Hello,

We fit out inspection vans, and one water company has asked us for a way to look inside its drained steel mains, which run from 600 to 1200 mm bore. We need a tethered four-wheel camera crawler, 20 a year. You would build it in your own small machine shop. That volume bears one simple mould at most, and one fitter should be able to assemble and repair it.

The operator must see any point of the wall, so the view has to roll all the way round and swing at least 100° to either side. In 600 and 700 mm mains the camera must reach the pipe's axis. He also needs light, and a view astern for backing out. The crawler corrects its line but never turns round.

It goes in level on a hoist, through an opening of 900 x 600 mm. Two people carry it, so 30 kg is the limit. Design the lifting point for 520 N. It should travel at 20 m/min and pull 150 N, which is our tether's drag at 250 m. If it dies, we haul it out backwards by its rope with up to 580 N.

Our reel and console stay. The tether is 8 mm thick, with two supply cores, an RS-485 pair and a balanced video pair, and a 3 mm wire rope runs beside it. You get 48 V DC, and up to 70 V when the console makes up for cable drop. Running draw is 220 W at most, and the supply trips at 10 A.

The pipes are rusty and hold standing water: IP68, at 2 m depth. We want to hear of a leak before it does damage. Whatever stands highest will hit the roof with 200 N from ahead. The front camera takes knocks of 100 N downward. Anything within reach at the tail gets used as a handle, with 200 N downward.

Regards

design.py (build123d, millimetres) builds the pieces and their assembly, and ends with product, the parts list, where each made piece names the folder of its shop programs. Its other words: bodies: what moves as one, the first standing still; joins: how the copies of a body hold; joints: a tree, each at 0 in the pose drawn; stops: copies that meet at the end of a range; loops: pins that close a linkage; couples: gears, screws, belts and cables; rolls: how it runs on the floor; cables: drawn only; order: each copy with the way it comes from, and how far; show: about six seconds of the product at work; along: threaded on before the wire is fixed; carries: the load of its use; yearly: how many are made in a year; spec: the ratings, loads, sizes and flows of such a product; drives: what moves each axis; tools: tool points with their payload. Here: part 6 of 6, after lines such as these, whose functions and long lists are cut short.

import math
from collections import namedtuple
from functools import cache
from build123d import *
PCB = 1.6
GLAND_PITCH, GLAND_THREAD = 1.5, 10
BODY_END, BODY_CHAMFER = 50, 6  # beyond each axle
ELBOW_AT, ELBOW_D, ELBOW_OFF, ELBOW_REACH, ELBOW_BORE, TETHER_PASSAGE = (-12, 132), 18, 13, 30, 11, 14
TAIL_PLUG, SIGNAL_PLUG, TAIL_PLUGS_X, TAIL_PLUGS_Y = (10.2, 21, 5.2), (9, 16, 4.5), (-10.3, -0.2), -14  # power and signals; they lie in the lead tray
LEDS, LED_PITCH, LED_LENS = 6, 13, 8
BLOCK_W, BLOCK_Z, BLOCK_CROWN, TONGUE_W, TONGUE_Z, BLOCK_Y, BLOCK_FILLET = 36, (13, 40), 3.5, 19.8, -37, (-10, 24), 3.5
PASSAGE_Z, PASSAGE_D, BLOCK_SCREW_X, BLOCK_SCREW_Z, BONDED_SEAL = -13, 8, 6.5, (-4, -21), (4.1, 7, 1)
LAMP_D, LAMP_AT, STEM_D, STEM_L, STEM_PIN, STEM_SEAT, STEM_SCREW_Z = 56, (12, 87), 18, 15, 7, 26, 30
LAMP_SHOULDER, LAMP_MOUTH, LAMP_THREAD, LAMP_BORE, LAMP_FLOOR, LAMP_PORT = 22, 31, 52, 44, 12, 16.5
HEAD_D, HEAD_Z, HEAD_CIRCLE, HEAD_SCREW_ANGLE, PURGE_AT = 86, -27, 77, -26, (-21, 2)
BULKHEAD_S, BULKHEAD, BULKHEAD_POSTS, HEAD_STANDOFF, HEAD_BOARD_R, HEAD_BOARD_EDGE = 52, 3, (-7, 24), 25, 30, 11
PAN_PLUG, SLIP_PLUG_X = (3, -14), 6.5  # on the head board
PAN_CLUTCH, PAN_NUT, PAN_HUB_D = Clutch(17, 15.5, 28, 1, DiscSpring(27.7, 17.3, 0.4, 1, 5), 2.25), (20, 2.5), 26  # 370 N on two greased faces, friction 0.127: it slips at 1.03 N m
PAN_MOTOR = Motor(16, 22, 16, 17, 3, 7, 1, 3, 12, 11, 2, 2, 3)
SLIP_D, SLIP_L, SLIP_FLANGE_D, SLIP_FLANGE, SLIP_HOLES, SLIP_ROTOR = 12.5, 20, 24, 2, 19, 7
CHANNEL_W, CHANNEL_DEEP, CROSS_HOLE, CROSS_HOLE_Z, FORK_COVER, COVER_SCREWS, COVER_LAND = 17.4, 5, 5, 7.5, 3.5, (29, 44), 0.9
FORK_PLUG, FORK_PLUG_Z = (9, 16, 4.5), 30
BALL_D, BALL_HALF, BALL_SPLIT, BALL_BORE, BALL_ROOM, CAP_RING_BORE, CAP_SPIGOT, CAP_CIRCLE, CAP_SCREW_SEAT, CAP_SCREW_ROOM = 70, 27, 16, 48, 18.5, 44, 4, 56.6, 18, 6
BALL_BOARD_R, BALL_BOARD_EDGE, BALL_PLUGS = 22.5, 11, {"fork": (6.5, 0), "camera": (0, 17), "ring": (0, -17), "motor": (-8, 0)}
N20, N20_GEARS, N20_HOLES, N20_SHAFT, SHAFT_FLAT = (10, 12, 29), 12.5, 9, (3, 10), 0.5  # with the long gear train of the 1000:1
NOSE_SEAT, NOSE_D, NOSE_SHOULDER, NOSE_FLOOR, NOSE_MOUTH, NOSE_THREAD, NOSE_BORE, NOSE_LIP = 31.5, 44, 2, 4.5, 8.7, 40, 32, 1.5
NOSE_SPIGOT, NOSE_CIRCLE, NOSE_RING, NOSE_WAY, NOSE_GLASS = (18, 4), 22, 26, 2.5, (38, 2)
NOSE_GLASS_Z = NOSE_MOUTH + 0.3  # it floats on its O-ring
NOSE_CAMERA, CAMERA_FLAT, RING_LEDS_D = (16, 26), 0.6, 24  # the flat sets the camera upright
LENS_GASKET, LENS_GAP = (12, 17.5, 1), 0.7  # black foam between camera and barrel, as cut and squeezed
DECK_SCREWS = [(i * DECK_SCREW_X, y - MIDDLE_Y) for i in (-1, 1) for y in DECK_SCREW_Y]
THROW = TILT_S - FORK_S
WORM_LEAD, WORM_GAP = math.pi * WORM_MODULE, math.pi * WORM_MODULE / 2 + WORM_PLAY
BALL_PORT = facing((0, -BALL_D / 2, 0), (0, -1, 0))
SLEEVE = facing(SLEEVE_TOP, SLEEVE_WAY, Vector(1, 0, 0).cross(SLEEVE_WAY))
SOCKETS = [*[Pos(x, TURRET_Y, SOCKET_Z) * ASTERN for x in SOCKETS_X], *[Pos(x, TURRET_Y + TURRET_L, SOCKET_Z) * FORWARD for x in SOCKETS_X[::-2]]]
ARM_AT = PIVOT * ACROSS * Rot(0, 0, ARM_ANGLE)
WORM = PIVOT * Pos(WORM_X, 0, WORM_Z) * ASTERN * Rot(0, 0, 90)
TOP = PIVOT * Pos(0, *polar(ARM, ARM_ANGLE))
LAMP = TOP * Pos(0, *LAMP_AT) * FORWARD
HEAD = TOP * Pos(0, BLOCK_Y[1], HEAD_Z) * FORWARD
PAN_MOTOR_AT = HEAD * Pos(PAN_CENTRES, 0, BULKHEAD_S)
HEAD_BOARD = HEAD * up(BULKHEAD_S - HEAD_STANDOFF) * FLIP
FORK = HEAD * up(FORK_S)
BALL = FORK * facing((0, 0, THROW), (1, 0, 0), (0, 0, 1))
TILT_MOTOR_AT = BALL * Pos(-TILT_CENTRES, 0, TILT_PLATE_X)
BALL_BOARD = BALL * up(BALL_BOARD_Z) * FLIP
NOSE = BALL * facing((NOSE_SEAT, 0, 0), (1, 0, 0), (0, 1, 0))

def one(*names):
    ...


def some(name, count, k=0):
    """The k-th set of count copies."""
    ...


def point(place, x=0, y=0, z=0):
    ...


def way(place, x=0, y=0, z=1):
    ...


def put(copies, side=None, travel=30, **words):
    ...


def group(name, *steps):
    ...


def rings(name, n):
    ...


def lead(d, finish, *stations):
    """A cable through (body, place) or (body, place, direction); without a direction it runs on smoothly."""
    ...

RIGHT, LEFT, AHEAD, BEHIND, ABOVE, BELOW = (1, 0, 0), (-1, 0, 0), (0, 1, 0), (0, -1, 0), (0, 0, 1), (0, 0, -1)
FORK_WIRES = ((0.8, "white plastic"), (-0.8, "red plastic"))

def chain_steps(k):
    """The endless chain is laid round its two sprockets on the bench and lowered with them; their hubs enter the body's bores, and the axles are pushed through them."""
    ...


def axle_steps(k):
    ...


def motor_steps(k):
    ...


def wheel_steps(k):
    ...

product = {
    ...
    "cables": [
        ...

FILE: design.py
        lead(3.5, "grey plastic", ("head", point(TOP, 0, BLOCK_Y[0] + GLAND_THREAD, PASSAGE_Z), AHEAD), ("head", point(TOP, 0, LAMP_AT[0], PASSAGE_Z - 1), AHEAD),
             ("head", point(HEAD, 0, HEAD_Z - PASSAGE_Z + 1, BULKHEAD_S - HEAD_STANDOFF - PCB), AHEAD)),  # its cores
        lead(1.6, "white plastic", ("head", point(HEAD, 0, HEAD_Z - PASSAGE_Z - 2, BULKHEAD_S - HEAD_STANDOFF - PCB), BEHIND), ("head", point(TOP, 0, LAMP_AT[0] + 5, PASSAGE_Z + 2), BEHIND),
             ("head", point(TOP, 0, LAMP_AT[0], PASSAGE_Z + 7), ABOVE), ("head", point(LAMP, 0, 5, 0), ABOVE), ("head", point(LAMP, 0, 0, 5), AHEAD), ("head", point(LAMP, 0, 0, LAMP_FLOOR + PCB), AHEAD)),  # lamp, beside the cores

        lead(2, "black rubber", ("head", point(HEAD_BOARD, *PAN_PLUG, PCB), BEHIND), ("head", point(HEAD, 12, 14, 17), RIGHT), ("head", point(PAN_MOTOR_AT, 0, 6, -PAN_MOTOR.gear_l - PAN_MOTOR.can_l - 1.5), ABOVE)),  # pan motor
        lead(1, "grey plastic", ("head", point(HEAD_BOARD, SLIP_PLUG_X, 0, PCB + 3), BEHIND), ("head", point(HEAD_BOARD, HEAD_BOARD_EDGE + 1.3, 0, PCB + 4), AHEAD), ("head", point(HEAD_BOARD, HEAD_BOARD_EDGE + 1.3), AHEAD),
             ("head", point(HEAD_BOARD, 6, 0, -4), LEFT), ("head", point(HEAD, z=BULKHEAD_S + BULKHEAD - SLIP_L), AHEAD)),  # flat, to the slip ring
        *[lead(1.4, colour, ("fork", point(HEAD, 0, y, BULKHEAD_S + BULKHEAD + SLIP_ROTOR), AHEAD), ("fork", point(FORK, 0, y, 2.5), AHEAD), ("fork", point(FORK, -5, y, CROSS_HOLE_Z), LEFT), ("fork", point(FORK, -30, y, CROSS_HOLE_Z), LEFT),
               ("fork", point(FORK, -35, y, CROSS_HOLE_Z + 5), AHEAD), ("fork", point(FORK, -34.5, y, FORK_PLUG_Z - FORK_PLUG[1] / 2), AHEAD)) for y, colour in FORK_WIRES],  # from the slip ring to the fork plug
        *[lead(1.4, colour, ("fork", point(FORK, -34.5, y, FORK_PLUG_Z + FORK_PLUG[1] / 2), AHEAD), ("fork", point(FORK, -35.5, y, THROW - 5), AHEAD), ("fork", point(FORK, -30.5, y, THROW), RIGHT),
               ("fork", point(FORK, -BALL_ROOM, y, THROW), RIGHT), ("ball", point(BALL_BOARD, BALL_PLUGS["fork"][0], y, PCB + 4), RIGHT)) for y, colour in FORK_WIRES],  # and on to the ball board
        lead(1.4, "black rubber", ("ball", point(NOSE, z=NOSE_GLASS_Z - LENS_GAP - NOSE_CAMERA[1]), BEHIND), ("ball", point(BALL_BOARD, 9, 8, 12)), ("ball", point(BALL_BOARD, *BALL_PLUGS["camera"], PCB + 4), RIGHT)),  # front camera
        lead(1.2, "white plastic", ("ball", point(NOSE, 0, -NOSE_CIRCLE / 2, NOSE_FLOOR + PCB), BEHIND), ("ball", point(NOSE, 0, -NOSE_CIRCLE / 2, -10), BEHIND), ("ball", point(BALL_BOARD, *BALL_PLUGS["ring"], PCB + 4), RIGHT)),  # light ring
        lead(1.2, "red plastic", ("ball", point(TILT_MOTOR_AT, N20[0] / 2, 0, 3 - N20[2]), AHEAD), ("ball", point(BALL_BOARD, *BALL_PLUGS["motor"], PCB + 4), RIGHT)),  # tilt motor
    ],
    "order": [
        put("Body-1"), put(some("Chain rail", 2), ABOVE, 70), put(some("Rail screw", 4), ABOVE, 80),
        *chain_steps(0), *chain_steps(1),
        *[step for k in (0, 2, 1, 3) for step in axle_steps(k)],
        *motor_steps(0), *motor_steps(1), put("Lead tray-1", ABOVE), put(some("Tray screw", 2), ABOVE),
        group("deck", put("Deck-1"), put(some("Jack nut", 4), ABOVE), put(some("Jack screw", 4), ABOVE, 45), put(some("Chain shoe", 2), BELOW), put(some("Motor plug", 2), BELOW), put(some("Motor plug screw", 2), BELOW),
              put("Harness gland-1", ABOVE)),
        put("Deck cord-1", ABOVE), put("@deck", ABOVE), put(some("Deck screw", len(DECK_SCREWS)), ABOVE),

        group("box", put("Box-1"), put(some("Ledge standoff", 4), ABOVE, 80), put("Brake resistor-1", ABOVE, 80), put("Resistor screw-1", ABOVE, 80)),
        group("converter", put("Converter-1"), put("Inlet board-1", ABOVE)),
        put("Plinth cord-1", ABOVE), put("@box", ABOVE), put(some("Floor screw", 4), ABOVE, 100), put("@converter", ABOVE, 90), put(some("Converter screw", 4), ABOVE, 100),
        put(some("Inlet screw", 2), ABOVE, 80), put("Lead gland-1", AHEAD), put("Gland nut-1", BEHIND),

        group("lift housing", put("Lift housing-1"), put("Lift seal-1", LEFT, 40), put("Lift bush-2", LEFT, 10), put(rings("Worm", 2), AHEAD, 70)),
        put("@lift housing", ABOVE, 100), put(some("Lift housing screw", 4), ABOVE, 110),
        group("link", put("Level link-1"), put(some("Link bush", 2), RIGHT)),
        put("@link", way(ARM_AT, 1, 0, 0), 60), put("Lower link pin-1", RIGHT, 50),
        group("arm", put("Arm hub-1"), put("Lift bar-1", RIGHT), put("Cable guide-1", LEFT), put("Lift bar-2", LEFT), put(some("Bar screw", 3), RIGHT), put(some("Bar screw", 3, 1), LEFT)),
        group("lift shaft", put("Lift shaft-1"), put("Worm wheel-1", LEFT, 35), put("Lift clutch plate-1", LEFT), *[put(spring, LEFT) for spring in some("Lift clutch spring", 2)], put("Lift clutch nut-1", LEFT), put("Magnet-1", RIGHT),
              put("Magnet cap-1", in_place="poured")),
        put("@arm", ABOVE, 80), put("@lift shaft", LEFT, 90), put("Cross pin-1", way(ARM_AT, 0, 1, 0)), put("Stop pin-1", RIGHT, 55),
        group("worm", put("Worm-1"), put(rings("Worm", 1), AHEAD)),
        put("@worm", AHEAD, 70, lead=round(WORM_LEAD, 4), at=point(WORM)),
        group("lift motor", put(one("Lift motor", "Lift motor shaft")), put("Motor sleeve-1", BEHIND, 45), put(some("Lift motor screw", 4), BEHIND), put("Can O-ring-1", AHEAD, 80),
              put("Humidity sensor-2", AHEAD), put("Desiccant-3", AHEAD)),
        put("Worm shim-1", AHEAD), put("Sleeve O-ring-1", AHEAD), put("@lift motor", AHEAD), put(some("Sleeve screw", 4), AHEAD), put("Worm set screw-1", ABOVE, 25), put("Grease plug-1", ABOVE),
        group("motor can", put("Motor can-1"), put("Lead gland-3", AHEAD)),
        put("@motor can", AHEAD, 85),
        group("gear lid", put("Gear lid-1"), put("Lift bush-1", RIGHT)),
        put("Gear lid O-ring-1", LEFT), put("@gear lid", LEFT), put(some("Gear lid screw", 4), LEFT), put("Angle sensor-1", RIGHT), put(some("Sensor screw", 2), RIGHT),

        put("Drive board-1", ABOVE, 70), put(some("Board standoff", 4), ABOVE, 70), put("Control board-1", ABOVE, 40), put(some("Board screw", 4), ABOVE, 40),
        group("lid", put("Box lid-1"), put(one("Camera socket", "Harness socket", "LED socket"), path=[[0, 17, 0], [0, 0, -60]]), put(some("Socket screw", 12), BEHIND),
              put(one("Head socket", "Lift socket"), path=[[0, -17, 0], [0, 0, -60]]), put([*some("Socket screw", 4, 3), *some("Socket screw", 4, 4)], AHEAD), put("Lifting eye-1", ABOVE)),
        put("Box cord-1", ABOVE), put("@lid", ABOVE), put(some("Lid screw", 4), ABOVE), put(some("Lid nut", 2), BELOW, 15),
        *[put(one(f"{name} plug", f"{name} boot"), way(socket), 15) for name, socket in zip(("Camera", "Harness", "LED", "Head", "Lift"), SOCKETS)],

        group("tilt drive", put(one("Tilt motor", "Tilt motor shaft")), put("Tilt plate-1", RIGHT), put(some("Tilt motor screw", 2), RIGHT), put("Tilt pinion-1", RIGHT)),
        group("drive trunnion", put("Drive trunnion-1"), put("Drive trunnion O-ring-1", LEFT), put("Tilt magnet-1", LEFT)),
        group("ball cap", put("Ball cap-1"), put(rings("Tilt", 1), LEFT), put("@drive trunnion", RIGHT), *[put(copy, LEFT) for copy in one("Tilt gear", "Tilt clutch plate", "Tilt clutch spring", "Tilt clutch nut")],
              put(some("Tilt spacer", 2), LEFT), put("@tilt drive", LEFT), put(some("Tilt spacer", 2, 1), LEFT), put("Ball board-1", LEFT), put(some("Tilt plate screw", 2), LEFT)),
        group("nose", put("Lens nose-1"), put("Nose O-ring-1", BEHIND), put("Front camera-1", BEHIND), put("Ring board-1", AHEAD)),
        group("windows", put("Lens barrel-1"), put("Front window-1", AHEAD), put("Ring window-1", BEHIND), put("Lens gasket-1", BEHIND)),
        # The ball is closed with its lead plugged to the board, and the lead's other plug parked in the left bearing. That plug is drawn out through the fork's cheek, and the trunnion slid on over it.
        group("ball", put("Camera ball-1"), put(rings("Trunnion", 1), RIGHT, 50), put("Desiccant-1", RIGHT, 50), put("@nose", AHEAD, 35), put(some("Nose screw", 2), AHEAD),
              *[put(copy, AHEAD) for copy in ("Front O-ring-1", "@windows", "Nose bezel-1")], put("Ball O-ring-1", RIGHT), put("@ball cap", RIGHT, 50), put(some("Ball cap screw", 4), RIGHT)),
        group("trunnion", put("Trunnion-1"), put("Trunnion O-ring-2", RIGHT), put("Trunnion O-ring-1", RIGHT)),
        group("pan drive", put("Bulkhead-1"), put(one("Pan motor", "Pan motor shaft"), BEHIND), put(some("Pan motor screw", 2), AHEAD), put("Pan pinion-1", AHEAD),
              put(one("Slip ring", "Slip ring rotor"), BEHIND), put(some("Slip ring screw", 2), BEHIND)),
        group("camera head", put("Head housing-1"), put("Pan seal-1", AHEAD), put(rings("Pan", 2), BEHIND, 90), put(rings("Pan", 1), BEHIND, 90), put("Head circlip-1", BEHIND, 90), put("Pan shaft-1", AHEAD, 45),
              *[put(copy, BEHIND, 70) for copy in (*one("Pan gear", "Pan clutch plate"), *some("Pan clutch spring", PAN_CLUTCH.spring.nested), *one("Pan clutch nut", "Rotor sleeve"), "@pan drive")], put(some("Head standoff", 2), BEHIND, 70),
              put("Head board-1", BEHIND), put(some("Head board screw", 2), BEHIND), put("Fork O-ring-1", AHEAD), put("Fork-1", AHEAD), put(some("Fork screw", 4), AHEAD, 70), put("@ball", AHEAD, 60),
              put("@trunnion", LEFT), *[put(copy, RIGHT) for copy in one("Trunnion washer", "Trunnion screw", "Tilt stop")],
              *[put(copy, LEFT) for copy in one("Fork plug", "Fork cord", "Fork cover")], put(some("Fork cover screw", 4), LEFT)),
        group("lamp", put("Lamp shell-1"), put("Lamp stem-1", BELOW), put("Lamp board-1", AHEAD), put(some("Lamp board screw", 2), AHEAD), put("Lamp O-ring-1", AHEAD), put("Lamp glass-1", AHEAD), put("Lamp bezel-1", AHEAD),
              put("Test port screw-1", ABOVE)),
        group("head", put("Top block-1"), put("Top bush-1", RIGHT), put("Top bush-2", LEFT), put("Lead gland-2", BEHIND), put("Block O-ring-1", AHEAD), put("Head plate-1", AHEAD), put(some("Block seal", 4), AHEAD),
              put(some("Block screw", 4), AHEAD), put("Lead bush-1", AHEAD), put("Head O-ring-1", AHEAD), put("@camera head", AHEAD), put(some("Head screw", 4), BEHIND), put("@lamp", ABOVE), put("Stem set screw-1", LEFT),
              put("Purge screw-2", way(BALL * BALL_PORT)), put("Purge screw-1", BEHIND)),
        put("@head", AHEAD, 60), put("Upper link pin-1", RIGHT), put("Top bolt-1", LEFT, 50), put("Top washer-1", RIGHT), put("Top nut-1", RIGHT),

        group("camera back", put("Camera back-1"), put("Camera gland-1", AHEAD), put("Desiccant-2", BEHIND), put("Humidity sensor-1", BEHIND), put(some("Camera standoff", 4), BEHIND), put(one("Rear camera", "Rear camera lens"), BEHIND), put(some("Rear camera screw", 4), BEHIND)),
        group("rear camera", put("Camera case-1"), *[put(copy, BEHIND) for copy in one("Window O-ring", "Rear window", "Lens hood")], put("Camera O-ring-1", AHEAD), put("@camera back", AHEAD, 85),
              put(some("Camera back screw", 4), AHEAD), put("Purge screw-3", AHEAD)),
        group("LED cover", put("LED cover-1"), put("Grommet-1", AHEAD)),
        group("LED bar", put("LED housing-1"), put(some("LED lens", LEDS), BEHIND), put(some("LED spacer", 2), AHEAD), put("LED board-1", AHEAD), put(some("LED board screw", 2), AHEAD), put("Potting-1", in_place="poured"),
              put("@LED cover", AHEAD), put(some("LED cover screw", 2), AHEAD)),
        group("tail", put("Tail bracket-1"), put("Camera foot-1", ABOVE), put("@rear camera", ABOVE), put(some("Foot screw", 2), BELOW), put("Tether gland-1", BEHIND, 60), put("Fill valve-1", BEHIND),
              put("@LED bar", BEHIND), put(some("LED bar screw", 4), ABOVE), put(one("Valve O-ring", "Tether O-ring"), AHEAD)),
        group("tow block", put("Tow block-1"), put(one("Tow eye", "Tow link"), BEHIND)),
        # The harness's two tails hang out of the body's passage; they are mated there, and pushed back into the tray.
        *[put(copy, path=[[ELBOW_AT[0] + 1.5 - x, 0, 0], [0, -BODY_END, 0]]) for copy, x in zip(one("Signal plug", "Tail plug"), TAIL_PLUGS_X[::-1])],
        put("@tail", BEHIND, 70), put("@tow block", BEHIND), put(some("Tail screw", 4), BEHIND),

        *[step for k in range(4) for step in wheel_steps(k)],
        group("sleeve", put("Tether sleeve-1"), put(one("Tether plug", "Tether socket", "Tether collar"), way(SLEEVE, z=-1))),
        put("@sleeve", way(SLEEVE)), put("Sleeve clamp-1", in_place="opened"), put("Rope clip-1", ABOVE), *[put(tie, in_place="tied") for tie in one("Leads tie", "Hose tie", "Arm tie")],
    ],
    "show": [
        {"light": True, "seconds": 0.3},
        {"move": {"roll": 450, "lift": -35}, "seconds": 2},
        {"move": {"lift": 15, "tilt": 80}, "seconds": 1.5},
        {"move": {"pan": 360}, "seconds": 2, "steady": True},
        {"move": {"roll": 0, "lift": 0, "tilt": 0}, "seconds": 1.5},
    ],
    "carries": [{"on": one("Tow eye"), "newtons": 580, "way": list(BEHIND)}],  # hauled out by its rope when it is stuck; when it is free, its tyres slide at 200 N
    "spec": {"grams": 25000, "volts": 48, "watts": 220, "ip": 68,
             "loads": [{"on": "Tow eye-1", "newtons": 580, "way": list(BEHIND)}, {"on": "Lamp shell-1", "newtons": 200, "way": list(BEHIND)},  # the lamp meets a pipe's roof at full pull
                       {"on": "Camera ball-1", "newtons": 100, "way": list(BELOW)}, {"on": "Lens hood-1", "newtons": 200, "way": list(BELOW)}, {"in": "Body-1", "bar": 0.5}, {"in": "Box-1", "bar": 0.5},
                       {"on": "Lifting eye-1", "newtons": 520, "way": list(ABOVE)}]},  # lowered into the manhole, with a jerk
}
